Hi, we need a left arm for adults who have lost theirs above the elbow: a myoelectric prosthetic arm with socket, elbow, wrist and a five-finger hand that opens and closes from the biceps and triceps signals. Our partner clinics will fit about 60 a year and have people waiting, so the first arms must go out soon, be adjustable at the fitting and be repairable in the clinic. It's a premium product: function comes before price, but 60 a year won't pay for big tooling.

It must carry 20 kg hooked on the fingers with the arm hanging, walking included. Each fingertip presses with at least 10 N, the fingers close within 1.2 s, and a grip holds without draining the battery. A knock that forces the fingers open mustn't break them. The elbow bends through 115°, stops within 10° of where the wearer wants it, and holds a 5 kg bag hung at the wrist. The upper arm turns through 140°, the wrist turns 80° and tilts 35°. Aim for 1.9 kg complete, 7.4 V and 400 firm grips a charge, charged overnight from the clinics' 12 V supplies (3.5 x 1.35 mm barrel plug). Expect -10 to 60 °C, rain and grit, but no swimming. Users also want to open a bottle (26 mm crown cap) on the arm without help.

For the first size, the limb is about 105 x 96 mm near the armpit and ends 79 mm above the elbow axis. Elbow to wrist is 231 mm, to match the other arm. Keep the hand within 215 mm from the forearm's end to the middle fingertip, and 90 mm across the palm without the thumb. We have CNC mills and lathes, laser cutting, resin and nylon powder printing, a rubber press and a small electronics bench. Outside, we can get castings, injection moulding, carbon lay-up, gear cutting, heat treatment and plating.

---

## What the loads come to

- **Hook.** 20 kg over four fingers is 49 N each. A handle lies up to 37 mm from the knuckle: 49 N x 0.037 m = 1.8 N m. I take 1.5 times that for walking, so 2.7 N m a knuckle and 300 N along the arm.
- **Fingertip.** If the middle joint curls with the knuckle, 10 N at the pad acts on an effective lever of 114 mm, so 1.14 N m.
- **Elbow.** 49 N x 0.231 m = 11.3 N m, plus about 2.2 N m for forearm and hand, gives 13.5 N m.

## What needs a motor

| Choice | Taken | Loses | Why |
|---|---|---|---|
| Elbow | Toothed lock, freed by a cable, with a balance spring | Motor | Lifting the bag at 60°/s is 13.5 N m x 1.05 rad/s = 14 W, or about 4 A from 7.4 V at half efficiency; the hand needs only 3 A |
| | | Friction joint | To move it, the wearer pushes 13.5 / 0.231 = 58 N every time |
| Finger drive | Motor and worm in the palm | Motor in the finger | The drive line is 59 mm long; the first phalanx has 41 mm between pins |
| | | Gears that back-drive | The motors would draw current as long as the bag hangs |
| Overload | Sprung detent in each drive | Solid drive | 4.8 N m, or 42 N at the fingertip, reaches the worm bearing's 640 N |
| Socket shell | Sintered nylon | Carbon laminate | Lighter, but electrode pockets, lead grooves and bosses become handwork; the weight check below reverses this |

## Fingers that hold without current

Each knuckle has a 10 mm gearmotor, a single-start worm and a wheel that keeps nine of 25 teeth, module 0.6. The lead angle is 4.9°. Friction of 0.1 gives 6.1° on these flanks, so the worm holds the grip. With friction of 0.15 the worm's efficiency is 0.34.

| Axis | Need | Given |
|---|---|---|
| Four knuckles | 1.14 N m | 0.18 N m x 25 x 0.34 = 1.5 N m; 410 rpm / 25 = 98°/s |
| Thumb flexion | Oppose two fingertips: 20 N x 75 mm = 1.5 N m | 1.5 N m, 63°/s |
| Thumb swing | Place the thumb, over 81° | 0.55 N m, 180°/s |

The worm floats in two ball bearings, and a thrust bearing takes the grip: 1.5 N m / 7.5 mm = 200 N. Two links, side by side, curl the middle joint almost degree for degree with the knuckle.

The wheel drives the finger through a hardened wedge in a notch. As the wedge climbs out, its spring reaches 370 N: 370 / tan 41° x 6.4 mm = 2.7 N m without friction, which is what a knuckle bears in walking. I estimate 4.1 N m with it, still under the bearing's 4.8.

The four finger drives hang on carriers that can pivot 2.5° each way. One silicone block centres them and closes the front of the palm.

## An elbow the other hand can set

A lever drops its tooth into one of eight notches, 18° apart, from 1.5° to 127.5° of bend. The load on the tooth is 13.5 N m / 20.65 mm = 650 N, and the lever's pivot lies almost in line with it. The flanks lean only 3°, less than steel's friction angle, so load doesn't lift the tooth. Steps of 12° would leave less than 0.8 mm of metal between notches, against 2.8 mm now.

A wire in a heart-shaped cam makes the cable alternate: one pull frees the elbow, the next locks it. In the forearm, a spring of about 1.3 N/mm, compressed by 67 mm, pushes with 87 N on a 26 mm lever at a right angle. That gives 2.3 N m and carries the forearm's weight. Its seat screws in and out by 3 mm for fitting.

## Turntable and wrist

The limb's end leaves 79 mm above the elbow axis. The turntable's post stops at 50.5 mm and is hollow for the electrode leads. Three disc springs in series clamp it with about 1,100 N, which gives roughly 7 N m of friction, set by the nut. On the friction washer's 31 mm radius they resist 34 N m of tipping.

At the wrist a wave spring presses with 330 N, more than the 300 N of a carried bag in walking, so a straight pull doesn't open the joint. The journal in its collar takes the handle's offset. The joint's friction is 330 N x 0.2 x (20 + 17 mm) = 2.4 N m. A sliding plate locks the tilt at three angles, or leaves it sprung to the middle.

## Pieces and processes at 60 a year

| Pieces | Material | Process and what it asks |
|---|---|---|
| Socket shell, forearm, elbow covers, cuff, hand shells, finger ends | PA12 | Powder sintering: no tools; 0.2 mm gaps at bonded seats |
| Inner socket, knuckle block, wrist boot, soft tips, keypad, charge socket's plug | Silicone | Pressed in moulds; the inner socket, about 240 mm long, is poured in a printed one, the largest tool |
| Thumb boot | Rubber CR | Pressed; eight folds for the thumb's travel |
| Frame, carriers, finger bases, wrist base, top plate, clevis, thumb swivel | Aluminium 7075-T6 | Milled, round ones turned first |
| Side plates | Aluminium 7075-T6 | Laser-cut, hexagon broached |
| Lamination ring, wrist collar | Aluminium 6061-T6 | Turned, then milled |
| Elbow shaft, lock wheel, lever | 42CrMo4 | Turned or milled; wheel and lever hardened |
| Worms, detent rings and pins, wrist rocker | Stainless 420 | Cut, then hardened |
| Worm wheels, trunnion, balance adjuster | Phosphor bronze | Turned and milled; wheels hobbed |
| Finger links, balance strut, bottle opener | Stainless 304 | Laser-cut |
| Friction washers, lock cam, strap anchor | Acetal | Cut from sheet, milled or turned |

Motors, bearings, die springs, electrodes, lace reel, air valve, battery and charger are bought.

## Power and leads

A two-cell 2 Ah pack sits in the forearm. The controller tightens two motors at a time, 2 x 1.5 A = 3 A, under a 4 A fuse. The electrode leads run in grooves behind the inner socket, through the post and loosely round the elbow shaft. Four leads cross the wrist near its axis, through a rubber plug. An eight-pole connector under the forearm cover parts the hand from the arm.

## Building and servicing

Each finger is built on its carrier and its detent set on a torque gauge before the carriers go on the frame. The elbow is built between its cheeks, then the forearm is bonded and pinned to the side plates. The inner socket, electrodes and valve follow once the elbow is on the socket; the hand and the forearm cover come last.

In the clinic the hand comes off after the forearm cover, the plug and three screws. The battery comes out under a cover with two screws. Elbow and forearm change as one unit, by the post nut, once the inner socket is out, the electrodes are unplugged and the cable anchor is unscrewed.

## Check against the brief

| Target | Verdict |
|---|---|
| 20 kg hook | Standing: the detents hold, 1.8 against 2.7 N m. Walking: 2.7 N m, just what they hold without friction; springs of 340 N would hold 2.5 and leave the rest to friction, and a slip drops the load. They let go at about 4.1 N m, under the bearing's 4.8 with a friction of 0.1 but not with 0.15, so a finger is passed only if the torque gauge shows it below 4.8. To be tested, as are the wrist's tilt lock, which takes the handle's offset, and the socket's hold on the limb. In walking the wheels' bronze teeth carry 2.7 N m / 7.5 mm = 360 N; their bending stress has to be worked out before release |
| 10 N a fingertip | Met, 13 N with the finger straight |
| Close in 1.2 s | Met for the fingers' free travel, 90° / 98°/s = 0.92 s; the drives then tighten two at a time. Missed by the thumb, 104° / 63°/s = 1.65 s: it must get the knuckles' 410 rpm motor, 104° / 98°/s = 1.06 s, and 1.5 A instead of 1 A |
| Hold without current | The worms hold while friction stays above 0.08; to be tested with grease and shaking. As a creeping worm would drop the bag, the controller catches it by its encoder, for which 1.8 N m / 25 = 0.07 N m a motor is enough, though the drives' 1.5 N m may not wind it back; with the battery flat or switched off it can't do either, so the worms must pass that test without power before any arm is fitted |
| Knock on the fingers | Detents let go; to be tested |
| Elbow 115°, within 10° | Met: 130°, within 9° up to the last notch |
| 5 kg at the wrist | Met at the lock, under 200 MPa between notches against a yield of about 900. With the upper arm held out sideways, the turntable slips at about 7 N m, and the bag brings 13.5. That starts with the upper arm raised about 30° (sin 31° = 7 / 13.5), and stays open: a nut tightened to 1,100 N x 13.5 / 7 = 2,120 N would hold, but each turn would take the 58 N that ruled out a friction elbow. The turntable needs a lock, unless the clinics find a warning to the wearer enough; they have still to be asked. Whole arm to be tested |
| Upper arm 140°, wrist 80° and 35° | Met: 160°, 90° and 40° |
| 1.9 kg | Missed: I estimate 2.1 kg, to be weighed. The socket shell must go to carbon laminate after all, with the pockets and the dial's flexing panel printed and bonded in; whether that saves the 0.2 kg has to be worked out, and the model still has the nylon shell |
| 7.4 V; overnight charge | Met; the socket fits the clinics' 12 V plug, and 2 Ah at 1 A takes a little over 2 h |
| 400 grips | 7,200 A s / 400 = 18 A s each, or 6 s at 3 A. The electronics' 62 mA can take 2,700 A s of it in 12 h, which leaves 11 A s, or 3.8 s; to be tested |
| -10 to 60 °C | To be tested |
| Rain and grit | Hand: O-ring, bonded boots and sponge seams, to be tested; against grit the fingers' slots still lack wipers. Forearm and elbow: missed, they are not sealed, and a wet battery can burn. As the balance strut leaves the forearm open to the elbow, a 4 mm hole in its underside beside the wrist drains it while the hand hangs, a silicone plug closes the charge socket, and the tags of charge socket and switch are potted. Still to be worked out, and not in the model: a second drain hole in the forearm cover, 24 mm from the elbow axis, where about 5 mm of water stands with the forearm level; a sealed battery, sealed plugs and a sealed switch that fit the same room, and slit rubber lips in the elbow's two slots to keep grit off the lock, to be tested for drag. No arm may be fitted before these are in it |
| Crown cap | Steel ring on the socket, over a recess; to be tested |
| Biceps and triceps signals | An electrode lies over each muscle; control to be tested on the wearer |
| Limb and 231 mm forearm | Met: 105 x 96 mm inside, ending 79 mm above the elbow axis, and 231 mm to the wrist; another limb shape needs a new inner-socket mould |
| Hand 215 x 90 mm | Met, about 193 x 80 mm |
| Clinic adjustment and repair | Met for friction, balance, battery and exchange of the hand; missed inside the hand, as reaching the drives' screws means parting the thumb boot's bond: the boot's rim must be clamped instead |
| Price, first deliveries | Not costed, and no date until the points that bar fitting are closed; the inner socket's mould is the one large tool, and machined it would be too much for 60 a year: it is printed in nylon, sealed and polished so that the silicone lets go and the socket holds its suction, and the silicone is poured. The cure is still to be tried |

The worms run in grease behind open slots, so the hand is not for immersion. Against grit each finger's slot needs a wiper, which the model lacks. The wheels' flanks wrap the worm only over their middle 3 mm, and the hob is a little larger than the worm, so each wheel must be run in on its worm.

design.py (build123d, millimetres) builds the pieces and their assembly, and ends with product, the parts list, where each made piece names the folder of its shop programs. Part 1 of 5:

FILE: design.py
"""Myoelectric left arm for an above-elbow amputee: socket, locking elbow, forearm, flexion wrist and five-digit hand."""

import functools
import math

from build123d import *


# Pose. Socket and elbow: X up the arm, Y forward, Z outward. Forearm and hand: X toward the fingers, Y toward the little finger, Z out of the back.
AXIS_HEIGHT, LEAN, INWARD, FLEXION, PALM_UP = 45.5, 19, 15, 91.5, 6
FOREARM = 231  # elbow axis to the back of the wrist base
CURL = {"index": 31, "middle": 40, "ring": 40, "little": 44}
THUMB_SWING = 98  # from the plane of the palm

# Rows of a lofted body: x, y0, y1, z0, z1, fullness (2 is an ellipse)
# Socket
SEAM, SOCKET_WALL, SOCKET_EVEN = 17, 3, 171  # above SOCKET_EVEN the sections bend toward the brim
SOCKET_ROWS = [(17, -38.5, 38.5, -38.5, 38.5, 2), (30, -38.5, 39.5, -38.5, 38.5, 2), (48, -39, 44, -39, 39, 2), (68, -39, 50.5, -40, 40.5, 2.05), (88, -39.5, 57, -42, 42.5, 2.1),
               (108, -41.5, 64.5, -44, 45, 2.1), (128, -44.5, 70, -46, 47, 2.1), (148, -46.5, 72.5, -47, 48, 2.1), (168, -48, 72, -48, 49, 2.1), (186, -51.5, 69.5, -49, 50, 2.1), (197, -57, 68.5, -50, 51, 2.15),
               (207, -66.5, 68.5, -50, 51.5, 2.15), (228, -73, 69, -51, 53, 2.2), (258, -75, 70, -53, 55, 2.2), (282, -71.5, 69.5, -54, 55, 2.2), (298, -65, 68, -54, 55, 2.2), (316, -52.5, 67.5, -54, 55, 2.2)]
SOCKET_MIDDLE = [(17, 0), (40, 1), (120, 10), (316, 10)]  # y of the widest line
BRIM = [(0, 283, 10), (12, 278, 11), (25, 267, 10), (42, 258, 8), (60, 254, 4.5), (72, 255, 3.5), (90, 260, 6), (105, 269, 8), (120, 284, 9), (138, 299, 8.5), (158, 307, 7.5), (178, 308, 6.5),
        (198, 301, 6.5), (222, 270, 6), (248, 236, 6), (272, 226, 6), (300, 232, 6), (325, 256, 7), (347, 281, 10), (360, 283, 10)]  # angle from the front, height, roll of the inner socket
LINER_WALL, LINER_DOME = 2.6, 34
LINER_ROWS = [(76, -33, 49, -37, 37.5, 2.05), (110, -37.8, 57.5, -40.9, 41.9, 2.1), (128, -40.3, 60.8, -42.8, 43.8, 2.1), (148, -41.3, 63, -43.9, 44.9, 2.1), (186, -42, 64, -45.8, 46.8, 2.1),
              (228, -44, 64.6, -47.8, 49.8, 2.15), (258, -45, 65, -49.8, 51.6, 2.2), (320, -47, 65.3, -50.8, 51.9, 2.2)]  # the inner socket's outside, which is also its bed in the shell
BED_WALL, CUP_TOP, NUT_WAY, WING_POCKET = 2.2, 95, 30, [(216, 60), (240, 68), (268, 66), (292, 54), (312, 34)]  # the pocket in the rear wing: x, half angle
LINER_BEAD, LINER_SQUEEZE = (112, 119, 1.2), 0.4  # from, to, height
BINDINGS, BINDING_GRIP = [(127, 10, -45.5), (141, 10, -46.3)], 5.2  # two screws through both sockets on the inner side
ELECTRODE, ELECTRODE_FLANGE, ELECTRODE_PAD, ELECTRODE_FLOOR = (27, 18, 7), 0.9, (24, 14, 3), 8.4
ELECTRODE_AT, LEAD_GROOVE = [(138, 0, -6), (198, 180, -2)], (2.2, 2.8)  # over biceps and triceps: x, angle from the front, tilt; the groove: width, depth
VALVE_TILT, VALVE_NECK, VALVE_FLANGE, VALVE_RIM, VALVE_PAD, VALVE_WAY = 24, 16, 20, 1.2, (25, 3), 26  # the air valve low on the inner side: degrees down the dome, its flat pad in the inner socket, the hole in the shell
LACE_X, LACE_EYE, LACE_STOP = 160, 1.8, (4, 4)  # the lace's far end passes a narrow hole to a crimped stop: diameter, length
EDGE_BAND = 27  # the smooth band round the lower edge ends here
PANEL_X, PANEL_Y, PANEL_SLIT, PANEL_R = (150, 208), (-12, 32), 2, 12  # pressure panel on the inner side
DIAL_AT, DIAL_AIM, DIAL_D, DIAL_HEIGHT, DIAL_RIBS = (LACE_X, 71.5, 28), (5, 28), 40, 15, 32  # aim: degrees up, degrees outward from the front
REEL_D, REEL_DEPTH, REEL_OUTLET = 30, 6, (0, -9)
OPENER_AT, OPENER_AIM, OPENER_D, OPENER_T, STUD_PITCH, STUD_HEAD = (73.5, 34, 36.5), (-7, 54), 39.5, 2, 31, 8.5
OPENER_TURN = 9
ANCHOR_AT, ANCHOR_AIM = (108, 59, 20.5), (-14, 32)
STRAP_AT, STRAP_AIM, STRAP_D = (281, -57.5, 30), (17, 141), 32

# Upper-arm turntable
RING_D, RING_BORE, RING_FLOOR, RING_TOP = 70, 66, 30, 34
PLATE_D, PLATE_X, PLATE_TOP = 64, 23, 28
RING_TIE = (21, 25, 0.8)  # a groove in ring and shell that the adhesive fills: from, to, depth
POST_JOURNAL, POST_D, POST_BORE, POST_TOP, POST_THREAD = 16, 12, 7, 50.5, 38.5
THRUST_T, DISC_HEIGHT, DISCS, NUT = 1.5, 1.9, 3, (21, 7.6)  # the disc springs stand in series; the nut: diameter, height
NUT_X, NUT_PORT = RING_TOP + THRUST_T + DISCS * DISC_HEIGHT, 6  # a 3 mm pin through the port in the inner side holds the nut while the forearm is turned, and so sets the friction
TURN_RANGE, TURN_STOP_R = 80, 19
TURN_SLOT = (4.4, TURN_RANGE - 0.4)  # width, half angle
CHEEK_SCREWS, BAND_SCREW_Z = (-18, 9), 26

# Elbow
ELBOW_ROWS = [(-42.5, -39, 37, -35.5, 35.5, 2.2), (-12, -42, 37.5, -37, 37, 2.2), (-2, -43, 38.5, -38, 38, 2.1), (8, -41, 38.5, -38.3, 38.3, 2.05), (17, -38.7, 38.5, -38.5, 38.5, 2)]
ELBOW_DOME, ELBOW_WALL, BAND_X, BAND_GAP, BALL_STEP, ELBOW_FLAT = 32, 2.8, 1.5, 0.7, -4, 33.5
ELBOW_RANGE = 130  # the forearm's scoop meets the socket just beyond
ELBOW_SLOTS = [(-9, (-8.5, 2.5)), (-12, (-26.5, -21.5))]  # for the strut and for the electrodes' leads: lower end in y, from and to along z
LEAD_Z, LEAD_HOLE, LEAD_EYES, EYE = -24, (14, -8, 6), [((40, 44), 11), ((66, 74), 1.5)], (8, 4.8)  # the leads' plane, their hole in the cheek, their eyes in the forearm (x, y), an eye's outside and bore
CHEEK_Z, CHEEK_T, SHAFT_D, BUSH_D = 10, 8, 12, 14
WHEEL_HEX, END_HEX, SIDE_Z, SIDE_T = 13, 10, 34, 4
HEX_PRESS = 0.06  # the shaft's hexagons are this much larger than their holes
LOCK_R, LOCK_Z, LOCK_T, LOCK_PITCH, LOCK_NOTCH, LOCK_STEPS = 22, 3, 6, 18, (3.6, 3.8), range(-5, 3)  # the notch: width at the rim, depth
LOCK_WEDGE, LOCK_TOOTH = 3, 2.7  # tooth and notches lean this many degrees a side, so the tooth seats without play and no load lifts it; its depth in the wheel
LEVER_PIN, LEVER_Z, LEVER_LIFT, LEVER_HELD, LEVER_SPRING, LEVER_SEAT, LEVER_EYE = (17, 20.7), 3.9, 19, 12.4, (11, 28.6), PLATE_X + 2.6, (-4.7, 25.1)
CATCH_TIP, CATCH_AIM, CATCH_WIRE, CATCH_LENGTH, CATCH_SWING, CATCH_BEND, CATCH_EYE, CATCH_TAIL = (-5, 21.5), 72, 0.8, 31, 23.5, 1.2, 2, 3  # the alternator's wire; its tip swings on the radius CATCH_SWING
CAM_Z, CAM_HUB, CAM_PEG, HEART_DEPTH = (-8.4, -3), 7, ((6, 26.5), 4, 4), 2  # the plate with the heart cam; its peg in the lever: place, diameter, length
BUFFER_R, BUFFER_D, CRANK, CRANK_LAG, ELBOW_PIN = 19.5, 8, 26, 7, 5
BALL_SCREW = (-20, -12.5)
TONGUE_END, TONGUE_Y, TONGUE_PIN = 72, (2, 18), 50
BOSS_R, BOSS_TOP, BOSS_ROUND, ARM_END, ARM_TOP = 13.5, 43.5, 4.8, 24, 41.5
BOSS_BLEND = [(4, -12.9, 12.9, 43.5, 4.3), (9, -11.1, 12, 43.2, 2.8), (16, -10.4, 11.3, 42.5, 1.4)]  # the boss runs out along the arm: x, y0, y1, top, radius of its edges
BAND_PANEL = ((3.5, 14), 13)  # the sunk panel at the back of the band: from and to along x, half its width

# Forearm
FOREARM_ROWS = [(-5, -44, 46, -39, 39, 2.1), (4, -44, 49.5, -41, 41, 2.3), (24, -44, 51, -41.5, 41.5, 2.5), (44, -36, 50.5, -41.5, 41.5, 2.5), (64, -29, 49, -40.7, 40.7, 2.5), (82, -25.5, 48, -39, 39, 2.4), (100, -24.3, 46, -37, 37, 2.3),
                (130, -23.7, 41.5, -33.5, 33.5, 2.2), (158, -23.8, 36.5, -30.5, 30.5, 2.1), (180, -24.2, 32, -28, 28, 2.05), (202, -25.1, 28.3, -26.5, 26.5, 2), (230, -26, 26, -26, 26, 2)]
FOREARM_WALL, FOREARM_SIDES = 2.4, (5.5, 100)  # beside the scoop the wall is thicker, up to this x
SCOOP = [(24, -10, -10), (50, -17, -6.5), (76, -25, -9), (101, -33, -17), (131, -50, -34)]  # x, and y on the outer and the inner side
LOWER_SEAM = [(4, 20.5), (24, 21.3), (46, 22.5), (75, 24), (112, 28.3), (150, 32), (168, 32.3)]
SCOOP_R, SCOOP_AT, SCOOP_SLOPE = 39.5, (42, 13.5), 33  # room for the socket and the ball
BULKHEAD_X, LOWER_SCREW_Z, SCOOP_SCREW_Z = 70, 22, 14.5
TRUNNION, TRUNNION_FLAT, STRUT_SEAT, STRUT_KEEPER, STRUT_T, STRUT_TAIL, KEEPER_D = (146, 15), 4.2, 63, 171.5, 3, 4, 1.5
BALANCE_D, BALANCE_WIRE, BALANCE_ROOM = 19, 1.8, 10.5  # the spring, and half the width of its way
ADJUSTER_D, ADJUSTER_BORE, ADJUSTER_HEAD, ADJUSTER_HEX, ADJUSTER_STEM, ADJUSTER_OUT = 8, 5.2, 4.2, 13, 15, 4.5  # it stands ADJUSTER_OUT off the trunnion and goes 3 each way
BATTERY, BATTERY_AT, BATTERY_STEP, BATTERY_SOCKET = (52, 20, 34), (176, -5), 0.7, (3, 6, 12)
BATTERY_PAD, PAD_FITTED = (36, 5, 14), 3.4
SWITCH_AT, JACK_AT = (112, 11.5, -33.5), (90, 6, -36)
CHARGER, CHARGER_AT = (4.5, 15, 20), (14.5, -21.5)  # on the bulkhead: y, z
COUPLING, COUPLING_AT, COUPLING_PLUG = (12, 6, 10.5), (98, 12, -21), 8  # the hand's socket, the lower edge of its bonded face, the length of the plug, which stands free under the forearm cover

# Wrist
COLLAR_D, COLLAR_SEAT, COLLAR_LENGTH, JOURNAL_D, JOURNAL_BORE, JOURNAL_END, SLIP_T = 51, 45, 13, 28, 22, -20.5, 1  # SLIP_T: the friction washer between collar and base
COLLAR_SCREW_AT, COLLAR_SCREW_ANGLES, COLLAR_THREAD = (-7.5, 25.7), (215, 270, 325), 5.5  # x and radius of the heads; the hand comes off by the forearm cover, its plug and these three screws
BASE_D, BASE_FACE, WRIST_X, WRIST_PIN, WRIST_STOP_R, WRIST_TURN = 50, 8, 16, 5, 19.5, 45
WRIST_SLOT = (3.3, WRIST_TURN - 0.3, 3.5)  # width, half angle, depth
WRIST_FLEX, WRIST_EXTEND, ROCKER_W, ROCKER_R, ROCKER_SCREWS, ROCKER_THREAD = 25, 15, 9, 17, (-11, 3), 5.8
LUG_Y, LUG_TOP = (4.6, 10.6), 22.3
LATCH_T, LATCH_EDGE, LATCH_STROKE, LATCH_SCREWS = 2, -13.3, 3.3, [(8.8, -15.2), (-8.8, -15.2)]
CLICK_AT, CLICK_BALL, CLICK_HOLE, CLICK_FLOOR = (14, 0.3), 3, 2.2, 0.8  # the ball that holds the lock plate at each end of its stroke
CENTRE_SPRINGS, CUFF_SCREWS = [(18.5, 9), (-18.5, -9)], [(18.5, -9), (-18.5, 9)]
CENTRE_FLOOR, CENTRE_SCREW, CENTRE_SLEEVE, CENTRE_SLOTS = 4.9, (2.5, 25), (7, 2.6, 3.6), [(3, 20), (-13.3, -0.6)]  # the slots in the frame's wall that the screws' heads pass: from and to along z
CABLE_SEAL_X, LEAD_HOLES = (-9, -4), [(y, 5) for y in (-3.9, -1.3, 1.3, 3.9)]
BUTTON_X, BUTTON_Y, BUTTON_Z, BUTTON_RIDGE = (2.2, 11.2), (-12, 7), (20.5, 32.5), -7.5
RELOCK_X, RELOCK_Y, RELOCK_Z, TONGUE_TIP = (5.5, 11.2), (-6.5, 6.5), (-29.5, -21), 24  # the button on the palm's side, and the reach of the plate's two tongues

# Hand
CUFF_END, SHELL_START, SHELL_WALL, SHELL_SEAM = 12.5, 30, 1.8, 3
SEAM_GAP, GASKET_T = 1, 1.5  # the shells' seam and the sponge strips in it
HAND_ROWS = [(0.3, -26.5, 28, -27, 27, 2), (5, -27, 31.5, -28.3, 28.3, 2.05), (12, -27, 32, -28.5, 28.5, 2.15), (21, -27.5, 31, -27, 27.5, 2.4), (30, -30.5, 34, -26, 26, 2.7), (40, -36, 38.8, -25.5, 24.3, 3.15),
             (52, -39.6, 40.2, -25, 24, 3.3), (64, -39.6, 40.5, -24, 24, 3.5), (74, -38.7, 40.7, -22.5, 23.8, 3.6), (86, -38, 40.7, -15.5, 22.5, 3.8), (98, -37.5, 40.5, -13.5, 21, 3.8)]
WINDOW_X, WINDOW_Y, WINDOW_DEPTH, WINDOW_RIM = (14.3, 28), (-21, 25), 5, (1.5, 0.6)  # the rim: width, height
PALM_FOLD, PALM_FOLD_DEPTH = ((16.5, 23), (-19, 22)), 3.5
THUMB_SEAMS = [[(62, 4.5), (54.5, 9), (45, 12), (30, 12.5), (22, 13), (16.5, 11), (14.5, 4), (14.5, -4)], [(55, 4.3), (50, 6.8), (43, 8.8), (30, 9.8), (23, 10), (18.8, 8), (17.3, 3), (17.3, -4)]]  # along the thumb's side: x, z
CREASE = [(62, -36), (61, -31), (56.5, -25), (49, -18)]  # from the index side toward the buttons: x, y
SHELL_EDGE, BLOCK_REAR = (83.5, 0.14), (76.5, 0.25)  # x on the centre line, and its fall toward the little finger
KEYS_AT, KEYS_SIZE, KEYS_FLOOR, KEY_PITCH, KEY_D = (57, -5), (34, 17), 20, 10, 7.5
LIGHTS = [(6, -4.7), (-4, -4.7), (9, 5.8), (-1, 5.8), (-11, 5.8)]
ARCH, ARCH_Y = 2, (-14, 17)
KNUCKLES = {"index": (104, -27.5, 0), "middle": (104, -8.5, ARCH), "ring": (98, 10.5, ARCH), "little": (90, 29.5, 0)}
SPREAD = 2.5
WALL_X, FLOOR_Z, RISER_X, DECK_T, DRIVER_WAY = (25, 29), (-19, -15), (69, 73), 4, 6  # frame
SHELL_SCREWS = [(76, -18), (77.3, 1), (39.5, 15)]
BOARD_Z, BOARD_SCREWS = -13, [(35.5, -5), (64.5, -5), (64.5, 21)]

# Worm drive, the same for all six axes: X toward the nose, Y along the wheel's axis
MODULE, TEETH, WORM_D, WORM_LENGTH, WHEEL_W, WHEEL_RIM, BACKLASH = 0.6, 25, 7, 9, 4.6, 6.7, 0.03
WORM_Z, LEAD = (MODULE * TEETH + WORM_D) / 2, math.pi * MODULE
HELIX = math.degrees(math.atan(MODULE / WORM_D))
TOOTHED = (90, 219.6)  # the wheel keeps its teeth between these angles from the notch; an overloaded finger opens over the plain rim before them
WHEEL_TIP, WHEEL_HUB, THROAT_R, THROAT_W, HOB_R = 8.2, 2.6, 3, 3, 4  # the throat's flanks wrap the worm over THROAT_W; the hob is a little larger than the worm
NOTCH_FLANK, NOTCH_MOUTH, NOTCH_FLOOR, NOTCH_EDGE = 41, 1.9, 5.3, 0.6  # the detent ring's notch: degrees a side, half its width at the rim, x of its floor, radius of its edges
WEDGE_X, WEDGE_HOLLOW = (5.7, 6.9), 6  # a detent pin's nose, from and to; its tip is hollow, so it rides square on the ring's rim
CARRIER_W, BARREL_R, BARREL_STEP, NOSE_X, CARRIER_REAR, CHEEK_R, TAIL_Z, SLOT_W = 9, 6, 6.6, 5.3, -17, 6, -3, 5
NOSE_BEARING, REAR_BEARING, THRUST_BEARING = (3, 7, 3), (5, 9, 3), (4, 9, 4)  # 683, MR95 and F4-9M: bore, outside, width
FRONT_BEARING_X, REAR_BEARING_X, THRUST_X, MOTOR_END, MOTOR_THREAD, MOTOR_TAPPED = 5.8, -8.3, -12.5, -48, 4, 5.15
PIVOT_X, PIVOT_THREAD, TAIL_TOP, FINGER_TAIL, THUMB_TAIL, THUMB_SCREWS = -16, 5.5, 4.3, -20.5, -32, (-21, -28)
KNUCKLE_PIN, WHEEL_BORE = 3, 3.05
MOTOR_SHOULDER, WORM_SHIM, THRUST_PAD, END_FLOAT = (12, 1), (8, 4, 0.2), (4, 1), 0.05  # the shim is picked from 0.1 to 0.4 for the worm's end float, and stuck to the motor's nose

# Digits
PHALANX, FINGER_END, LITTLE_END, TIP_BEND, TIP_LENGTH, TIP_DOME, TIP_GRIP, PEG = 41, 27, 21, 14, 20, 8, 0.4, (7, 10)
LINK_ROOT, LINK_TIP, LINK_REST, LINK_Y, LINK_T, LINK_STUB, LINK_PIN = (4.2, 2.8), (3, -4), 2, 4.8, 1.2, 3, 2
PHALANX_SEAM = 14.5  # over the back and sides of the finger base, beyond the knuckle
PHALANX_W, PHALANX_X, PHALANX_PALM, PHALANX_BACK, PHALANX_ENDS, PHALANX_ROUND = 16, (-8, PHALANX + 6.5), -7, (9, 6.9), (7.5, 6.5), (5, 1.5)  # z of the back and radius at each end; radius along the back and round the rest
TIP_ROWS = [(0, -7, 7, -6.3, 6.3, 2.5), (10, -6.8, 6.8, -6.5, 5.7, 2.4), (TIP_LENGTH, -6.3, 6.3, -6, 4.8, 2.3)]
FORK_X, CORE_END, CHANNEL_TOP, PAD_X, PAD_W, PAD_T = 7.8, 33, (4.9, -0.3), (12, 28), 13, 1.5  # CHANNEL_TOP: z over the links at each end of the core
DETENT_D, DETENT_BACK, DETENT_FLOOR, DETENT_SEAT, DETENT_SCREW = 8, 14.4, 29.4, (7.6, 1.75, 3.8, 2), (4, 4)  # x of the pin's back and of the bore's floor; the seat's disc and spigot
DIE_SPRING, DETENT_SPRING, THUMB_SPRING = (7.7, 4.1), 12.65, 8.9  # outside and bore; fitted lengths
THUMB_DETENT_D, THUMB_DETENT_FLOOR, THUMB_DETENT_BACK = 10, 8.2, 12.2  # the thumb's two pins are cups round one spring
THUMB_FLEX = 104  # far enough to press the pad on the side of the index finger
THUMB_AT, SWIVEL = (54, -26, -12), 2 * THUMB_DETENT_FLOOR + THUMB_SPRING + WORM_SHIM[2]
THUMB_ROWS = [(-13.5, -10, 10, -3, 18.5, 3.2), (-2, -11, 11, -6, 19.5, 3.4), (20, -11.3, 11.3, -6, 20, 3.2), (34, -10.5, 10.5, -5.5, 19.5, 3), (46, -9.8, 9.8, 0, 19.3, 2.6), (55, -9.3, 9.3, 2, 19, 2.4)]
THUMB_TIP_ROWS = [(0, -9.3, 9.3, -8.5, 8.5, 2.4), (10, -9.3, 9.3, -8.3, 8.8, 2.3), (20, -9, 9, -7.5, 8.8, 2.2)]
THUMB_BOOT_ROWS = [(12, -17.5, 17.5, -14, 26, 3.3), (24, -18, 18, -13.5, 26.5, 3.2), (42, -17.9, 17.9, -12.8, 26.6, 3.2), (56, -17.3, 17.3, -12.3, 26.2, 3.1)]  # over the folds' crests, honeycombed skin
BOOT_FOLDS, BOOT_FOLD, BOOT_WALL, BOOT_X, BOOT_FAN, BOOT_TIP = 8, 4.2, 2.2, (14.5, 54), 22, 0.12  # their number, depth, and wall measured square to the thumb; x of the first crest and the last root; the first one's slant; the blunt share of a flank
BOOT_COLLAR, BOOT_GROOVE, BOOT_RIM_T, BOOT_NECK, BOOT_MIDDLE = (32, 35), 0.6, 1, 2, 6  # the collar along the thumb; heights of rim and neck; z of the port's middle
THUMB_PORT, BOOT_RIM = ((33.4, 62.6), (-12.5, -4)), ((48, 222), (17.6, 37), (15.8, 33.5), (14.2, 30.5))  # the port: from and to along x, its edges in y and z; the rim round it in x and degrees: its middle, and half sizes of edge, neck and throat

SOCKET = Plane((0, 0, AXIS_HEIGHT), x_dir=(0, 0, 1), z_dir=(0, -1, 0)).location * Rot(0, 0, -LEAN)
UPPER = SOCKET * Rot(-INWARD, 0, 0)
FORE = UPPER * Rot(0, 0, 180 - FLEXION)
COLLAR = FORE * Pos(FOREARM - SLIP_T, 0, 0)
HAND = FORE * Pos(FOREARM, 0, 0) * Rot(-PALM_UP, 0, 0)
FAR = 150


def polar(r, angle, at=(0, 0)):
    return at[0] + r * math.cos(math.radians(angle)), at[1] + r * math.sin(math.radians(angle))


def facing(at, way):
    """A place whose Z points along way."""
    return Plane(at, z_dir=way).location


def aimed(at, aim):
    """A place on the socket: Z out of the wall, X up the arm."""
    out = Vector(math.tan(math.radians(aim[0])), *polar(1, aim[1])).normalized()
    return Plane(at, x_dir=Vector(1, 0, 0) - out * out.X, z_dir=out).location


def rod(d, a, b):
    return Solid.make_cylinder(d / 2, (Vector(b) - Vector(a)).length, Plane(a, z_dir=Vector(b) - Vector(a)))


def disc(d, z0, z1, at=(0, 0)):
    return rod(d, (*at, z0), (*at, z1))


def slab(xs, ys, zs):
    return Solid.make_box(*(abs(b - a) for a, b in (xs, ys, zs)), Plane((min(xs), min(ys), min(zs))))


def across(x0, x1):
    return slab((x0, x1), (-FAR, FAR), (-FAR, FAR))


def outline(*corners):
    """A flat face through corners (u, v) or (u, v, radius)."""
    face = Face(Wire.make_polygon([c[:2] for c in corners]))
    for u, v, *radius in corners:
        if radius and radius[0]:
            face = face.fillet_2d(radius[0], [min(face.vertices(), key=lambda p: math.hypot(p.X - u, p.Y - v))])
    return face if face.normal_at().Z > 0 else -face


def oblong(us, vs, r=0):
    return outline((us[0], vs[0], r), (us[1], vs[0], r), (us[1], vs[1], r), (us[0], vs[1], r))


def prism(face, axis, a, b):
    """The face drawn from a to b along an axis; its u, v are y, z along X; x, z along Y; x, y along Z."""
    plane = {"X": Plane.YZ.offset(a), "Y": Plane.XZ.offset(-a), "Z": Plane.XY.offset(a)}[axis]
    return Solid.extrude(plane * face, Vector(*((b - a) * (axis == k) for k in "XYZ")))


def cut(*solids):
    add(list(solids), mode=Mode.SUBTRACT)


def keep(solid):
    add(solid, mode=Mode.INTERSECT)


def turned(axis, *corners):
    """Revolves corners (along, radius) about X or Z."""
    flat = outline(*corners)
    return Solid.revolve(flat, 360, Axis.X) if axis == "X" else Solid.revolve(Plane.ZX * flat, 360, Axis.Z)


PITCH, LEAD_IN, PRESS = {2: 0.4, 3: 0.5, 4: 0.7, 5: 0.8}, 0.3, 0.02  # PRESS: what a hole is reamed under its dowel
GLUE = 0.2  # gap of a bonded seat in a sintered shell
SEAM_W, SEAM_DEPTH = 0.7, 0.4  # seam lines in the sintered shells
CLEARANCE, COUNTERSINK = {3: 3.4, 4: 4.5}, {3: 6.9, 4: 9.2}  # for ISO 10642 heads
SPRING_SEAT, SEAT_DEPTH, CENTRE_SEAT, SHOULDER = 4.2, 3, 6.2, (4, 4)  # SHOULDER: diameter and length on the shoulder screws


def tapped(d, at, way, depth):
    """A blind thread with its core hole, two pitches deeper."""
    at, way = Vector(at), Vector(way)
    return rod(d, at, at + way * depth).fuse(rod(d - PITCH[d], at, at + way * (depth + 2 * PITCH[d])))


def spring_seat(floor, way):
    """A drilled seat for a small spring that stands on floor and points along way."""
    return facing(floor, way) * turned("Z", (-0.3 * SPRING_SEAT, 0), (0, SPRING_SEAT / 2), (SEAT_DEPTH + 1, SPRING_SEAT / 2), (SEAT_DEPTH + 1, 0))


def reamed(d, a, b):
    """A close hole from a to b with a lead-in at a."""
    length = (Vector(b) - Vector(a)).length
    return facing(a, Vector(b) - Vector(a)) * turned("Z", (0, 0), (0, d / 2 + LEAD_IN), (LEAD_IN, d / 2), (length, d / 2), (length, 0))


def sunk(d):
    """Clearance hole and countersink for a screw whose head's top lies on z = 0."""
    r, head = CLEARANCE[d] / 2, COUNTERSINK[d] / 2
    return turned("Z", (8, 0), (8, head), (0.1, head), (0.1 + r - head, r), (-8, r), (-8, 0))


def blend(rows, x):
    """The row at x, on curves that pass through the given rows and never overshoot them."""
    k = max([0, *(i for i, r in enumerate(rows[:-1]) if r[0] <= x)])
    rate = lambda i, j: (rows[i + 1][j] - rows[i][j]) / (rows[i + 1][0] - rows[i][0])

    def slope(i, j):
        p, q = rate(max(i - 1, 0), j), rate(min(i, len(rows) - 2), j)
        return 2 * p * q / (p + q) if p * q > 0 else 0

    a, b = rows[k], rows[k + 1]
    h = b[0] - a[0]
    t = min(max((x - a[0]) / h, 0), 1)
    return (x, *((1 + 2 * t) * (1 - t) ** 2 * a[j] + t * (1 - t) ** 2 * h * slope(k, j) + t * t * (3 - 2 * t) * b[j] + t * t * (t - 1) * h * slope(k + 1, j) for j in range(1, len(a))))


def row_at(rows, x, wall=0):
    row, before, after = (blend(rows, x + step) for step in (0, -4, 4))
    return (x, *(row[j] + wall * math.hypot(1, (after[j] - before[j]) / 8) * (1 if j % 2 else -1) for j in range(1, 5)), row[5])


def on_row(row, angle, middle=(None, None), shrink=(1, 1)):
    """The point of a section at an angle from +Y toward +Z; middle: y and z of its widest lines."""
    c, s = polar(1, angle)
    r = (abs(c) ** row[5] + abs(s) ** row[5]) ** (-1 / row[5])
    y, z = ((row[j] + row[j + 1]) / 2 if m is None else m for j, m in zip((1, 3), middle))
    return Vector(row[0], y + r * c * shrink[0] * abs(row[2 if c > 0 else 1] - y), z + r * s * shrink[1] * abs(row[4 if s > 0 else 3] - z))


def ring(point, count=32):
    """A closed curve through point(angle); it starts on the inner side."""
    return Wire([Edge.make_spline([point((275 + 360 * k / count) % 360) for k in range(count)], periodic=True, parameters=list(range(count + 1)))])


DOME = (0, 14, 28, 42, 55, 66, 76, 83)


def body(rows, wall=0, start=0, end=0, barrel=False, span=None, middle=(None, None), step=6):
    """A smooth solid along X through rows, or the room a wall inside it. start, end: depth of a dome, or of a barrel about Y."""
    x0, x1 = span or (rows[0][0], rows[-1][0])
    a, b = x0 + start, x1 - end
    count = min(max(round((b - a) / step), 3), 24)
    stations = [(a - (start - wall) * math.sin(math.radians(t)), t) for t in DOME[:0:-1] if start]
    stations += [(a + (b - a) * k / count, 0) for k in range(count + 1)]
    stations += [(b + (end - wall) * math.sin(math.radians(t)), t) for t in DOME[1:] if end]
    size = lambda t: (1 - barrel * (t / 200) ** 2 if barrel else math.cos(math.radians(t)), math.cos(math.radians(t)))
    return Solid.make_loft([ring(lambda angle: on_row(row_at(rows, x, wall), angle, middle, size(t))) for x, t in stations])


def sewn(*runs, caps=()):
    """A solid from lofts that share their end curves, and flat caps."""
    faces = [face for run in runs for face in Shell.make_loft(run, ruled=len(run) == 2).faces()]
    solid = Solid(Shell([*faces, *(Face(wire) for wire in caps)]))
    return solid.fix()


# ---- Socket

DIAL, ANCHOR, STRAP = aimed(DIAL_AT, DIAL_AIM), aimed(ANCHOR_AT, ANCHOR_AIM), aimed(STRAP_AT, STRAP_AIM)
OPENER = aimed(OPENER_AT, OPENER_AIM) * Rot(0, 0, OPENER_TURN)
STUDS = [(-STUD_PITCH / 2, 0), (STUD_PITCH / 2, 0)]
BOSSES = [(Plane(DIAL), 13, 24), (Plane(OPENER), 17, 16), (Plane(STRAP), 13, 13)]  # flat radius, width of the blend
AROUND = 56


def socket_point(rows, x, angle, wall=0, shrink=1):
    return on_row(row_at(rows, x, wall), angle, (blend(SOCKET_MIDDLE, max(x, rows[0][0] + (rows is LINER_ROWS) * LINER_DOME))[1], None), (shrink, shrink))


def raised(point):
    """The shell's skin swells to a flat boss under dial, opener and strap anchor."""
    for plane, flat, width in BOSSES:
        p = plane.to_local_coords(point)
        t = min(max((flat + width - math.hypot(p.X, p.Y)) / width, 0), 1)
        if p.Z > -30:
            point += plane.z_dir * (0.9 - p.Z) * t**3 * (4 - 3 * t)
    return point


def levels(x0, low, high, lift=0):
    """Heights of the sections as functions of the angle: level ones first, then ones that bend toward the brim."""
    return [*(lambda angle, k=k: x0 + (SOCKET_EVEN - x0) * k / low for k in range(low)),
            *(lambda angle, k=k: SOCKET_EVEN + (blend(BRIM, angle)[1] + lift - SOCKET_EVEN) * k / high for k in range(high + 1))]


def liner_side(wall, lift=0.2, dome=DOME[:0:-1]):
    """Sections from the lower end to the brim, a wall inside the inner socket's outside."""
    x0 = LINER_ROWS[0][0] + LINER_DOME
    end = [ring(lambda a: socket_point(LINER_ROWS, x0 - (LINER_DOME - wall) * math.sin(math.radians(t)), a, wall, math.cos(math.radians(t))), AROUND) for t in dome]
    return end + [ring(lambda a: socket_point(LINER_ROWS, x(a), a, wall), AROUND) for x in levels(x0, 7, 9, lift)]


def liner_loft(*stations):
    """A solid through sections (x, wall) of the inner socket."""
    return Solid.make_loft([ring(lambda a: socket_point(LINER_ROWS, x, a, wall), AROUND) for x, wall in stations], ruled=len(stations) < 5)


def liner_bead(play=0):
    x0, x1, high = LINER_BEAD
    return liner_loft((x0 - play, 0.6), (x1 - 2, -high - play), (x1 + play, -high - play))


@functools.cache
def liner_curves():
    """Outside, underside of the lip, rolled brim and inside of the inner socket."""

    def roll(angle, t):
        _, x, height = blend(BRIM, angle)
        out, inner = socket_point(SOCKET_ROWS, x + 0.2, angle, 0.4), socket_point(LINER_ROWS, x + 0.2, angle, LINER_WALL)
        along, up = polar(1, t)
        return (out + inner) / 2 + (out - inner) / 2 * along + Vector(height * up, 0, 0)

    outside, inside = liner_side(0), liner_side(LINER_WALL)
    brim = [ring(lambda a: roll(a, t), AROUND) for t in range(0, 180, 20)] + [inside[-1]]
    return outside, [outside[-1], brim[0]], brim, inside


ELECTRODES = [aimed(socket_point(LINER_ROWS, x, angle, LINER_WALL), (tilt, angle)) for x, angle, tilt in ELECTRODE_AT]
BINDING_SCREWS = [facing(point, (0, 0, -1)) for point in BINDINGS]
LACE = [tuple((DIAL * Pos(*REEL_OUTLET, -REEL_DEPTH)).position), *(tuple(socket_point(SOCKET_ROWS, LACE_X, angle, wall)) for angle, wall in (
    (12, 4.6), (348, 4.2), (326, 3), (308, -0.8), (290, -0.6), (272, -0.6), (256, -0.6), (242, -0.8), (230, 1.7), (217, 2)))]  # from the reel round the front and over the panel to its stop
LACE_END = Plane(LACE[-1], x_dir=(1, 0, 0), z_dir=Vector(LACE[-1]) - Vector(LACE[-2])).location
VALVE = aimed(socket_point(LINER_ROWS, LINER_ROWS[0][0] + LINER_DOME - polar(LINER_DOME, VALVE_TILT)[1], 270, 0, polar(1, VALVE_TILT)[0]), (-VALVE_TILT - 3, 270)) * Pos(0, 0, -LINER_WALL)  # z = 0 under its flange


def liner_openings(reach=7):
    """The windows that are stretched over the electrodes, and the holes for the two screws."""
    length, width = (size / 2 - LINER_SQUEEZE for size in ELECTRODE[:2])
    windows = [Pos(place.position) * prism(oblong((-length, length), (-width, width), 2.6), "Y", -5 * side, reach * side) for place, side in zip(ELECTRODES, (1, -1))]
    return windows, [place * disc(5, -BINDING_GRIP - 2, reach) for place in BINDING_SCREWS]


def valve_seat():
    """The flat pad that the air valve clamps, and the room for the valve's flange and neck."""
    (d, thick), flange, neck = VALVE_PAD, VALVE_FLANGE / 2 + 0.2, VALVE_NECK / 2 - LINER_SQUEEZE
    return VALVE * disc(d, -VALVE_RIM, thick), VALVE * turned("Z", (-3, 0), (-3, flange), (0, flange), (0, neck), (thick, neck), (thick, 0))


def make_inner_socket():
    runs, (x0, x1, _), (windows, holes), (pad, valve) = liner_curves(), LINER_BEAD, liner_openings(), valve_seat()
    with BuildPart() as liner:
        add(sewn(*runs, caps=(runs[0][0], runs[3][0])))
        add(liner_bead() - liner_loft((x0 - 1, LINER_WALL / 2), (x1 + 1, LINER_WALL / 2)))  # snaps into a groove of the shell
        add(pad)
        cut(*windows, *holes, valve)
    return liner.part


def under_cup():
    """The room between the turntable and the cup that carries the inner socket's end."""
    wall = lambda x: SOCKET_WALL + min(max((60 - x) / 14, 0), 1.8)
    sides = [ring(lambda a: socket_point(SOCKET_ROWS, x, a, wall(x)), AROUND) for x in (SEAM - 1 + (CUP_TOP - SEAM + 1) * k / 8 for k in range(9))]
    first = math.degrees(math.asin((LINER_ROWS[0][0] + LINER_DOME - CUP_TOP) / (LINER_DOME + BED_WALL)))
    dome = (first, *(t for t in DOME if t > first + 8))
    cup = liner_side(-BED_WALL, dome=dome)[:len(dome)]
    return sewn(sides, [sides[-1], cup[0]], cup, caps=(sides[0], cup[-1]))


def wing_pocket():
    """Open at the top, under the inner socket's lip."""

    def section(x):
        angles = [180 + blend(WING_POCKET, x)[1] * k / 6 for k in range(-6, 7)]
        outer, inner = ([socket_point(rows, x, a, wall) for a in angles] for rows, wall in ((SOCKET_ROWS, SOCKET_WALL), (LINER_ROWS, -BED_WALL)))
        return Wire([Edge.make_spline(outer), Edge.make_line(outer[-1], inner[-1]), Edge.make_spline(inner[::-1]), Edge.make_line(inner[0], outer[0])])

    return Solid.make_loft([section(x) for x in range(WING_POCKET[0][0], WING_POCKET[-1][0] + 1, 12)])


def make_socket_shell():
    outside = [ring(lambda a: raised(socket_point(SOCKET_ROWS, x(a), a)), AROUND) for x in levels(SEAM, 24, 18)]
    bed, (px0, px1), (py0, py1), (wide, deep) = liner_side(0, 0), PANEL_X, PANEL_Y, LEAD_GROOVE
    panel = lambda grow: oblong((px0 - grow, px1 + 20), (py0 - grow, py1 + grow), PANEL_R + grow)
    length, width = (size / 2 + ELECTRODE_FLANGE + 0.3 for size in ELECTRODE[:2])
    grooves = [liner_loft(*((CUP_TOP - 3 + (x - CUP_TOP) * k / 7, -deep) for k in range(8))) & slab((0, 300), (0, polar(FAR, angle)[0]), (0.5 - wide / 2, 0.5 + wide / 2)) for x, angle, _ in ELECTRODE_AT]
    with BuildPart() as shell:
        add(sewn(outside, [outside[-1], bed[-1]], bed, caps=(outside[0], bed[0])))
        cut(under_cup() - [OPENER * disc(OPENER_D, -10, -1), VALVE * disc(VALVE_WAY + 4, -4, 20)])
        cut(wing_pocket() - STRAP * turned("Z", (-8, 0), (-8, 6), (-2.6, 9), (-2.6, 15), (0.3, 15), (0.3, 0)))
        cut(liner_bead(0.1))
        cut(VALVE * disc(VALVE_WAY, -4, 20))
        cut(*(place * prism(oblong((-length, length), (-width, width), 4), "Z", -2, ELECTRODE_FLOOR) for place in ELECTRODES), *grooves)
        cut(rod(RING_D + 2 * GLUE, (SEAM - 1, 0, 0), (RING_TOP, 0, 0)), tie_groove(1, RING_D / 2 + GLUE + RING_TIE[2]), rod(NUT_WAY, (RING_TOP, 0, 0), (CUP_TOP, 0, 0)), disc(NUT_PORT, -50, 0, (NUT_X + NUT[1] / 3, 0)))
        cut(across(EDGE_BAND, EDGE_BAND + SEAM_W) - Solid.make_loft([ring(lambda a: socket_point(SOCKET_ROWS, x, a, SEAM_DEPTH), AROUND) for x in (EDGE_BAND - 1, EDGE_BAND + 2)]))
        for place, d in ((DIAL, DIAL_D - 2), (OPENER, OPENER_D + 0.6), (STRAP, STRAP_D + 1), (ANCHOR, 17), *((place, 11) for place in BINDING_SCREWS)):
            cut(place * disc(d, 0, 8))
        cut(DIAL * disc(REEL_D + 2 * GLUE, -REEL_DEPTH, 1))
        cut(OPENER * prism(oblong((-10, 9), (-12.5, 12.5), 6), "Z", -7.5, 1))  # room for the bottle cap
        cut(*(OPENER * disc(5, -20, 1, at) for at in STUDS), ANCHOR * disc(4, -12, 1), STRAP * disc(5, -10, 1), *(place * disc(5.2, -8, 1) for place in BINDING_SCREWS))
        cut(prism(panel(PANEL_SLIT), "Z", -FAR, -30) - prism(panel(0), "Z", -FAR - 1, -29) - slab((px1, 400), (-FAR, FAR), (-FAR - 2, 0)))  # the panel hangs on its upper end
        for k, d in ((0, 2.4), (1, 2.5), (2, 2.4), (3, 2.5), (-3, LACE_EYE + 0.2), (-2, LACE_EYE)):  # the lace's channel
            a, b = Vector(LACE[k]), Vector(LACE[k + 1])
            cut(rod(d, a + (a - b) * 0.06, b + (b - a) * 0.06))
        r = LACE_STOP[0] / 2 + 0.2
        cut(LACE_END * prism(oblong((-r, r), (-r, 12), r - 0.1), "Z", 0, LACE_STOP[1] + 3))  # the stop's pocket, open to the outside
    return shell.part


def make_opener():
    with BuildPart() as opener:
        with BuildSketch():
            Circle(OPENER_D / 2)
            add(outline((9.7, -13, 1.8), (9.7, -8.5), (8.4, -7.3), (8.4, 7.3), (9.7, 8.5), (9.7, 13, 1.8), (-1, 12.6, 14), (-9.7, 8.5, 2), (-9.7, 5), (-7.8, 3.7), (-7.8, -3.7), (-9.7, -5), (-9.7, -8.5, 2), (-1, -12.6, 14)), mode=Mode.SUBTRACT)  # for a 26 mm crown cap
            with Locations(*STUDS):
                Circle(2.15, mode=Mode.SUBTRACT)
        extrude(amount=OPENER_T)
    return opener.part


STUD_PROFILE = [(2.5, STUD_HEAD / 2 - 0.5), (2, STUD_HEAD / 2), (0, STUD_HEAD / 2), (0, 1.5), (-1.5, 1.5), (-1.5, 2), (-7.5, 2), (-8, 1.5)]


STUD_SOCKET = (2.04, 2.5)  # across flats, depth


def make_opener_stud():  # screwed in with thread lock
    (across, deep), tip = STUD_SOCKET, STUD_PROFILE[-1][0]
    with BuildPart() as stud:
        add(turned("Z", (2.5, 0), *STUD_PROFILE, (tip, 0)))
        cut(prism(hexagon(across), "Z", tip, tip + deep), disc(2.05, tip, tip + deep + 1))  # for a key from inside the socket
    return stud.part


STRAP_PROFILE = [(3.5, STRAP_D / 2 - 5), (2, STRAP_D / 2), (0, STRAP_D / 2)]


def make_strap_anchor():
    with BuildPart() as anchor:
        add(turned("Z", (3.5, 2.25), *STRAP_PROFILE, (0, 2.25)))
        cut(Pos(0, 0, 3.4) * sunk(4))
    return anchor.part


ANCHOR_T, ANCHOR_EYE, ANCHOR_CABLE = 4.4, 1.5, (5.2, 2.2)  # the lock cable's hole: y, z


def make_cable_anchor():
    y, z = ANCHOR_CABLE
    with BuildPart() as anchor:
        with BuildSketch():
            Circle(3.6)
            add(outline((3.6, 0), (3.6, y + 2.2, 0.8), (-9.5, y + 2.2, 0.8), (-9.5, y - 2.2, 0.8), (-3.6, y - 2.2, 1.4), (-3.6, 0)))
        extrude(amount=ANCHOR_T)
        cut(slab((-12, 6), (-6, y - 2.2), (ANCHOR_EYE, 6)), disc(3.2, -1, 6), rod(1.7, (-10, y, z), (4, y, z)))
    return anchor.part


# ---- Turntable and elbow

RING_PROFILE = [(SEAM, RING_D / 2 - 0.5), (SEAM + 0.5, RING_D / 2), (RING_TOP - 0.8, RING_D / 2), (RING_TOP, RING_D / 2 - 0.8)]
RING_INSIDE = [(SEAM, RING_BORE / 2 + 0.4), (SEAM + 0.4, RING_BORE / 2), (RING_FLOOR, RING_BORE / 2), (RING_FLOOR, POST_JOURNAL / 2 + 0.4), (RING_FLOOR + 0.4, POST_JOURNAL / 2), (RING_TOP, POST_JOURNAL / 2)]


def arc_slot(radius, width, middle, half):
    """A slot in the YZ plane that lets a pin turn half degrees to each side."""
    ends = [polar(radius, middle + k * half) for k in (-1, 0, 1)]
    return SlotArc(Edge.make_three_point_arc(*ends), width, mode=Mode.PRIVATE).face()


def tie_groove(inner, outer):
    return turned("X", (RING_TIE[0], inner), (RING_TIE[1], inner), (RING_TIE[1], outer), (RING_TIE[0], outer))


def make_lamination_ring():  # 70 mm elbow connection
    slot = arc_slot(TURN_STOP_R, TURN_SLOT[0], 180, TURN_SLOT[1])
    with BuildPart() as part:
        add(turned("X", *RING_PROFILE, *RING_INSIDE[::-1]))
        cut(prism(slot, "X", RING_FLOOR - 1, RING_TOP + 1), tie_groove(RING_D / 2 - RING_TIE[2], RING_D))
    return part.part


POST_PROFILE = [(POST_TOP, POST_D / 2 - 0.7), (POST_TOP - 0.7, POST_D / 2), (RING_TOP - 0.2, POST_D / 2), (RING_TOP - 0.2, POST_JOURNAL / 2 - 0.4), (RING_TOP - 0.6, POST_JOURNAL / 2 - 0.02),
                (PLATE_TOP, POST_JOURNAL / 2 - 0.02), (PLATE_TOP, PLATE_D / 2), (PLATE_X, PLATE_D / 2)]
PLATE_SCREWS = [(y, side * (CHEEK_Z + CHEEK_T / 2)) for side in (1, -1) for y in CHEEK_SCREWS]
BAND_SCREWS = [(0, BAND_SCREW_Z), (0, -BAND_SCREW_Z)]
LEVER_MIDDLE, LEVER_BORE = LEVER_Z + LOCK_T / 2, ELBOW_PIN + 0.05


def make_top_plate():
    with BuildPart() as plate:
        add(turned("X", (POST_TOP, POST_BORE / 2), *POST_PROFILE, (PLATE_X, POST_BORE / 2)))
        cut(*(facing((PLATE_TOP - 0.1, *at), (1, 0, 0)) * sunk(d) for d, places in ((4, PLATE_SCREWS), (3, BAND_SCREWS)) for at in places))
        cut(rod(4 - PRESS, (PLATE_X, -TURN_STOP_R, 0), (PLATE_TOP, -TURN_STOP_R, 0)))
        cut(rod(SPRING_SEAT, (PLATE_X, LEVER_SPRING[1], LEVER_MIDDLE), (LEVER_SEAT, LEVER_SPRING[1], LEVER_MIDDLE)))
    return plate.part


def make_friction_washer():
    with BuildPart() as washer:
        with BuildSketch():
            Circle(PLATE_D / 2 - 1)
            Circle(POST_JOURNAL / 2 + 0.5, mode=Mode.SUBTRACT)
            with Locations((-TURN_STOP_R, 0)):
                Circle(2.15, mode=Mode.SUBTRACT)
        extrude(amount=RING_FLOOR - PLATE_TOP)
    return washer.part


def sleeve(outer, bore, length):
    with BuildPart() as part:
        with BuildSketch():
            Circle(outer / 2)
            Circle(bore / 2, mode=Mode.SUBTRACT)
        extrude(amount=length)
    return part.part


THRUST_WASHER = (28, POST_D + 0.3, THRUST_T)
STRUT_SPACER = (7, 5.1, CHEEK_Z - STRUT_T / 2 - 0.1)


def make_thrust_washer():
    return sleeve(*THRUST_WASHER)


def make_strut_spacer():
    return sleeve(*STRUT_SPACER)


CRANK_PIN = polar(CRANK, 180 - CRANK_LAG)
CHEEK_PINS, CHEEK_THREAD = [LEVER_PIN, (0, -BUFFER_R), CRANK_PIN], {4: 9, 3: 8}
CATCH_ROOT = polar(-CATCH_LENGTH, CATCH_AIM, CATCH_TIP)
CATCH_SCREW = polar(CATCH_EYE, CATCH_AIM + 90, CATCH_ROOT)

def make_clevis_cheek():
    y, (*leads, wide) = CRANK_PIN[1], LEAD_HOLE
    with BuildPart() as cheek:
        with BuildSketch():
            add(outline((PLATE_X, -24), (PLATE_X, 26.5), (11, 26.5, 4), (-31, y + 5.5, 4), (-31, y - 5.5, 3), (BALL_SCREW[0], -5.5, 2.2), (BALL_SCREW[0], -17.5, 1), (-3, -25.5, 5)))
        extrude(amount=CHEEK_T)
        for d, at in ((BUSH_D, (0, 0)), (wide, leads), *((ELBOW_PIN - PRESS, at) for at in CHEEK_PINS)):
            cut(reamed(d, (*at, CHEEK_T), (*at, 1)), reamed(d, (*at, 0), (*at, 1)))
        cut(*(tapped(4, (PLATE_X, y, CHEEK_T / 2), (-1, 0, 0), CHEEK_THREAD[4]) for y in CHEEK_SCREWS), tapped(3, (*BALL_SCREW, CHEEK_T / 2), (1, 0, 0), CHEEK_THREAD[3]))
        cut(disc(3, 0, CHEEK_T, CATCH_SCREW))
    return cheek.part


CATCH_Z = CATCH_WIRE / 2 - CHEEK_Z
CATCH_LEG = CAM_Z[0] + HEART_DEPTH - 0.2 - CATCH_Z


def make_catch_wire():  # it lies on the inner cheek, set to the middle of the heart cam's mouth and clamped by its eye
    with BuildPart() as wire:
        with BuildLine():
            Line((CATCH_TAIL, 2 * CATCH_EYE), (0, 2 * CATCH_EYE))
            ThreePointArc((0, 2 * CATCH_EYE), (-CATCH_EYE, CATCH_EYE), (0, 0))
            FilletPolyline((0, 0, 0), (CATCH_LENGTH, 0, 0), (CATCH_LENGTH, 0, CATCH_LEG), radius=CATCH_BEND)
        with BuildSketch(Plane.YZ.offset(CATCH_TAIL)):
            with Locations((2 * CATCH_EYE, 0)):
                Circle(CATCH_WIRE / 2)
        sweep()
    return wire.part


SHAFT_END, SHAFT_COLLAR, SHAFT_COLLAR_D, JOURNAL, SHAFT_THREAD = SIDE_Z + SIDE_T - 0.1, CHEEK_Z - 1.1, 16, SHAFT_D - 0.04, 10


def hexagon(across):
    return outline(*(polar(across / math.sqrt(3), 60 * k) for k in range(6)))


SHAFT_PROFILE = [(SHAFT_END, END_HEX / 2 - 0.1), (SHAFT_END - 0.7, JOURNAL / 2), (SHAFT_COLLAR, JOURNAL / 2)]  # from each end; the chamfers lead the hexagons in
WHEEL_LEAD_IN = [(SHAFT_COLLAR, WHEEL_HEX / 2 - 0.1), (SHAFT_COLLAR - 0.9, SHAFT_COLLAR_D / 2)]


def make_elbow_shaft():
    with BuildPart() as shaft:
        add(turned("Z", (SHAFT_END, 0), *SHAFT_PROFILE, *WHEEL_LEAD_IN, (-SHAFT_COLLAR, SHAFT_COLLAR_D / 2), *((-z, r) for z, r in SHAFT_PROFILE[::-1]), (-SHAFT_END, 0)))
        for size, z0, z1 in ((WHEEL_HEX, LOCK_Z - 0.1, SHAFT_COLLAR), (END_HEX, SIDE_Z, SHAFT_END), (END_HEX, -SHAFT_END, -SIDE_Z)):
            cut(disc(2 * SHAFT_COLLAR_D, z0, z1) - prism(hexagon(size + HEX_PRESS), "Z", z0, z1))
        cut(*(tapped(5, (0, 0, side * SHAFT_END), (0, 0, -side), SHAFT_THREAD) for side in (1, -1)))
    return shaft.part


def wedge(radius):
    """Half the width of a notch at this radius."""
    return LOCK_NOTCH[0] / 2 + (radius - LOCK_R) * math.tan(math.radians(LOCK_WEDGE))


def make_lock_wheel():  # drawn in the forearm's frame
    stop = math.degrees(BUFFER_D / 2 / BUFFER_R)
    first, last, floor, mouth = 90 - stop, 90 + ELBOW_RANGE + stop, LOCK_R - LOCK_NOTCH[1], LOCK_R + 3
    with BuildPart() as wheel:
        with BuildSketch():
            Circle(LOCK_R)
            for step in LOCK_STEPS:
                add(Rot(0, 0, FLEXION - 90 + step * LOCK_PITCH) * outline((floor, -wedge(floor), 1.3), (mouth, -wedge(mouth)), (mouth, wedge(mouth)), (floor, wedge(floor), 1.3)), mode=Mode.SUBTRACT)
            add(arc_slot(BUFFER_R, BUFFER_D, 90 + ELBOW_RANGE / 2, ELBOW_RANGE / 2), mode=Mode.SUBTRACT)  # its ends meet the buffer
            add(outline(polar(BUFFER_R, first), polar(40, first), polar(40, 125), polar(40, 185), polar(40, last), polar(BUFFER_R, last), polar(BUFFER_R, 185), polar(BUFFER_R, 155), polar(BUFFER_R, 125)), mode=Mode.SUBTRACT)
            add(hexagon(WHEEL_HEX), mode=Mode.SUBTRACT)
        extrude(amount=LOCK_T - 0.1)
    return wheel.part


# The alternator. One pull of the cable leads the wire's tip round the heart into its notch, which holds the lever at LEVER_HELD and leaves the elbow free; the next pull lets it down the other side, and the elbow locks.
# It alternates with the wire 1.1 off its place either way, with the lever at rest between -4 and 2.5 degrees (0.1 in a notch's width), and with any pull past 16.5 degrees. The groove is 1.15 wide or more.
# Corners: the lever's angle, the wire's bend in mm, radius.
HEART = [(3.4, -1.4, 0.1), (11.1, 3.6, 1), (15.7, 4.15, 0.15), (10.4, 2.3, 0.55), (15.6, 1.05, 0.1), (11.8, 0.2, 1)]
HEART_WALL = [(-5.6, -2.7, 0.55), (-5.6, 1.8, 0.55), (4, 1.8, 1), (10.4, 5.2, 1), (22, 5.7, 0.55), (22, 3.7, 0.55), (15.4, 2.7, 0.1), (22, 1.6, 0.55), (22, -1.7, 0.55), (12, -1.7, 1), (3, -2.7, 1)]


def under_tip(angle, bend):
    """The point of the cam that lies over the wire's tip."""
    tip = polar(CATCH_SWING, CATCH_AIM + math.degrees(bend / CATCH_SWING), polar(-CATCH_SWING, CATCH_AIM, CATCH_TIP))
    x, y = (p - pin for p, pin in zip(tip, LEVER_PIN))
    return polar(math.hypot(x, y), math.degrees(math.atan2(y, x)) + angle, LEVER_PIN)


def heart_groove():
    wall, heart = (outline(*((*under_tip(angle, bend), r) for angle, bend, r in corners)) for corners in (HEART_WALL, HEART))
    return (wall - heart).face()


def make_lock_cam():  # it turns with the lever, which its hub keeps beside the outer cheek
    (z0, z1), (peg_at, peg_d, peg_length) = CAM_Z, CAM_PEG
    with BuildPart() as cam:
        with BuildSketch(Plane.XY.offset(z0)):
            add(outline((-11.2, 10.6, 2), (-1, 11.4, 2), (21, 16.2, 3.5), (21, 24, 3.5), (6.5, 31, 4), (-7.8, 25.6, 2), (-11.8, 17.8, 3)))
        extrude(amount=z1 - z0)
        with BuildSketch(Plane.XY.offset(z1)):
            SlotArc(Edge.make_line(LEVER_PIN, peg_at), CAM_HUB - 1)
            with Locations(LEVER_PIN):
                Circle(CAM_HUB / 2)
        extrude(amount=LEVER_Z - z1)
        add([disc(CAM_HUB, 0.1 - CHEEK_Z, z0, LEVER_PIN), disc(peg_d + 0.08, LEVER_Z, LEVER_Z + peg_length, peg_at)])
        cut(disc(ELBOW_PIN + 0.1, -CHEEK_Z, LEVER_Z, LEVER_PIN), prism(heart_groove(), "Z", z0, z0 + HEART_DEPTH))
    return cam.part


def make_lock_lever():
    tip, root, seat = LOCK_R - LOCK_TOOTH, LOCK_R + 0.85, LEVER_SPRING[0] + SEAT_DEPTH
    with BuildPart() as lever:
        with BuildSketch():
            add(outline((0.01 - wedge(tip), tip, 0.9), (wedge(tip) - 0.01, tip, 0.9), (wedge(root) - 0.01, root, 0.8), (10, 21.7, 3), (14.3, 16.9, 3), (21.2, 16.2, 3.5), (21.4, 22, 3), (21.67, 26.1, 0.5), (seat, 26.1, 1.6),
                        (seat, 31.4, 0.6), (8.3, 31.4, 3), (2, 29.3, 4), (-6.9, 26.6, 1.8), (-6.9, root, 1.8), (0.01 - wedge(root), root, 0.8)))
            with Locations(LEVER_PIN):
                Circle(LEVER_BORE / 2, mode=Mode.SUBTRACT)
            with Locations(LEVER_EYE):
                Circle(1, mode=Mode.SUBTRACT)
        extrude(amount=LOCK_T)
        cut(spring_seat((*LEVER_SPRING, LOCK_T / 2), (1, 0, 0)), disc(CAM_PEG[1], 0, LOCK_T, CAM_PEG[0]))
    return lever.part


def make_side_plate():
    y0, y1 = TONGUE_Y
    with BuildPart() as plate:
        with BuildSketch():
            Circle(10.5)
            add(outline((4.5, -9.4), (26, y0, 12), (TONGUE_END, y0, 2), (TONGUE_END, y1, 2), (22, y1, 12), (-3, 10)))
            with Locations((TONGUE_PIN, y1)):
                SlotOverall(14.6, 3.2, rotation=90, mode=Mode.SUBTRACT)
            add(hexagon(END_HEX), mode=Mode.SUBTRACT)
        extrude(amount=SIDE_T)
    return plate.part


@functools.cache
def elbow_body(wall=0):
    """Band and ball, flattened under the side plates."""
    with BuildPart() as part:
        add(body(ELBOW_ROWS, wall, start=ELBOW_DOME, span=(ELBOW_ROWS[0][0], SEAM + bool(wall)), middle=(0, 0)))
        keep(slab((-FAR, FAR), (-FAR, FAR), (wall - ELBOW_FLAT, ELBOW_FLAT - wall)))
    return part.part


LOCK_PORT = ((4, 31, LEVER_MIDDLE), (19, 41.5, LEVER_MIDDLE))


def elbow_openings():
    return [disc(SHAFT_D + 1, -FAR, FAR), *(slab((-FAR, 13), (y, FAR), zs) for y, zs in ELBOW_SLOTS)]
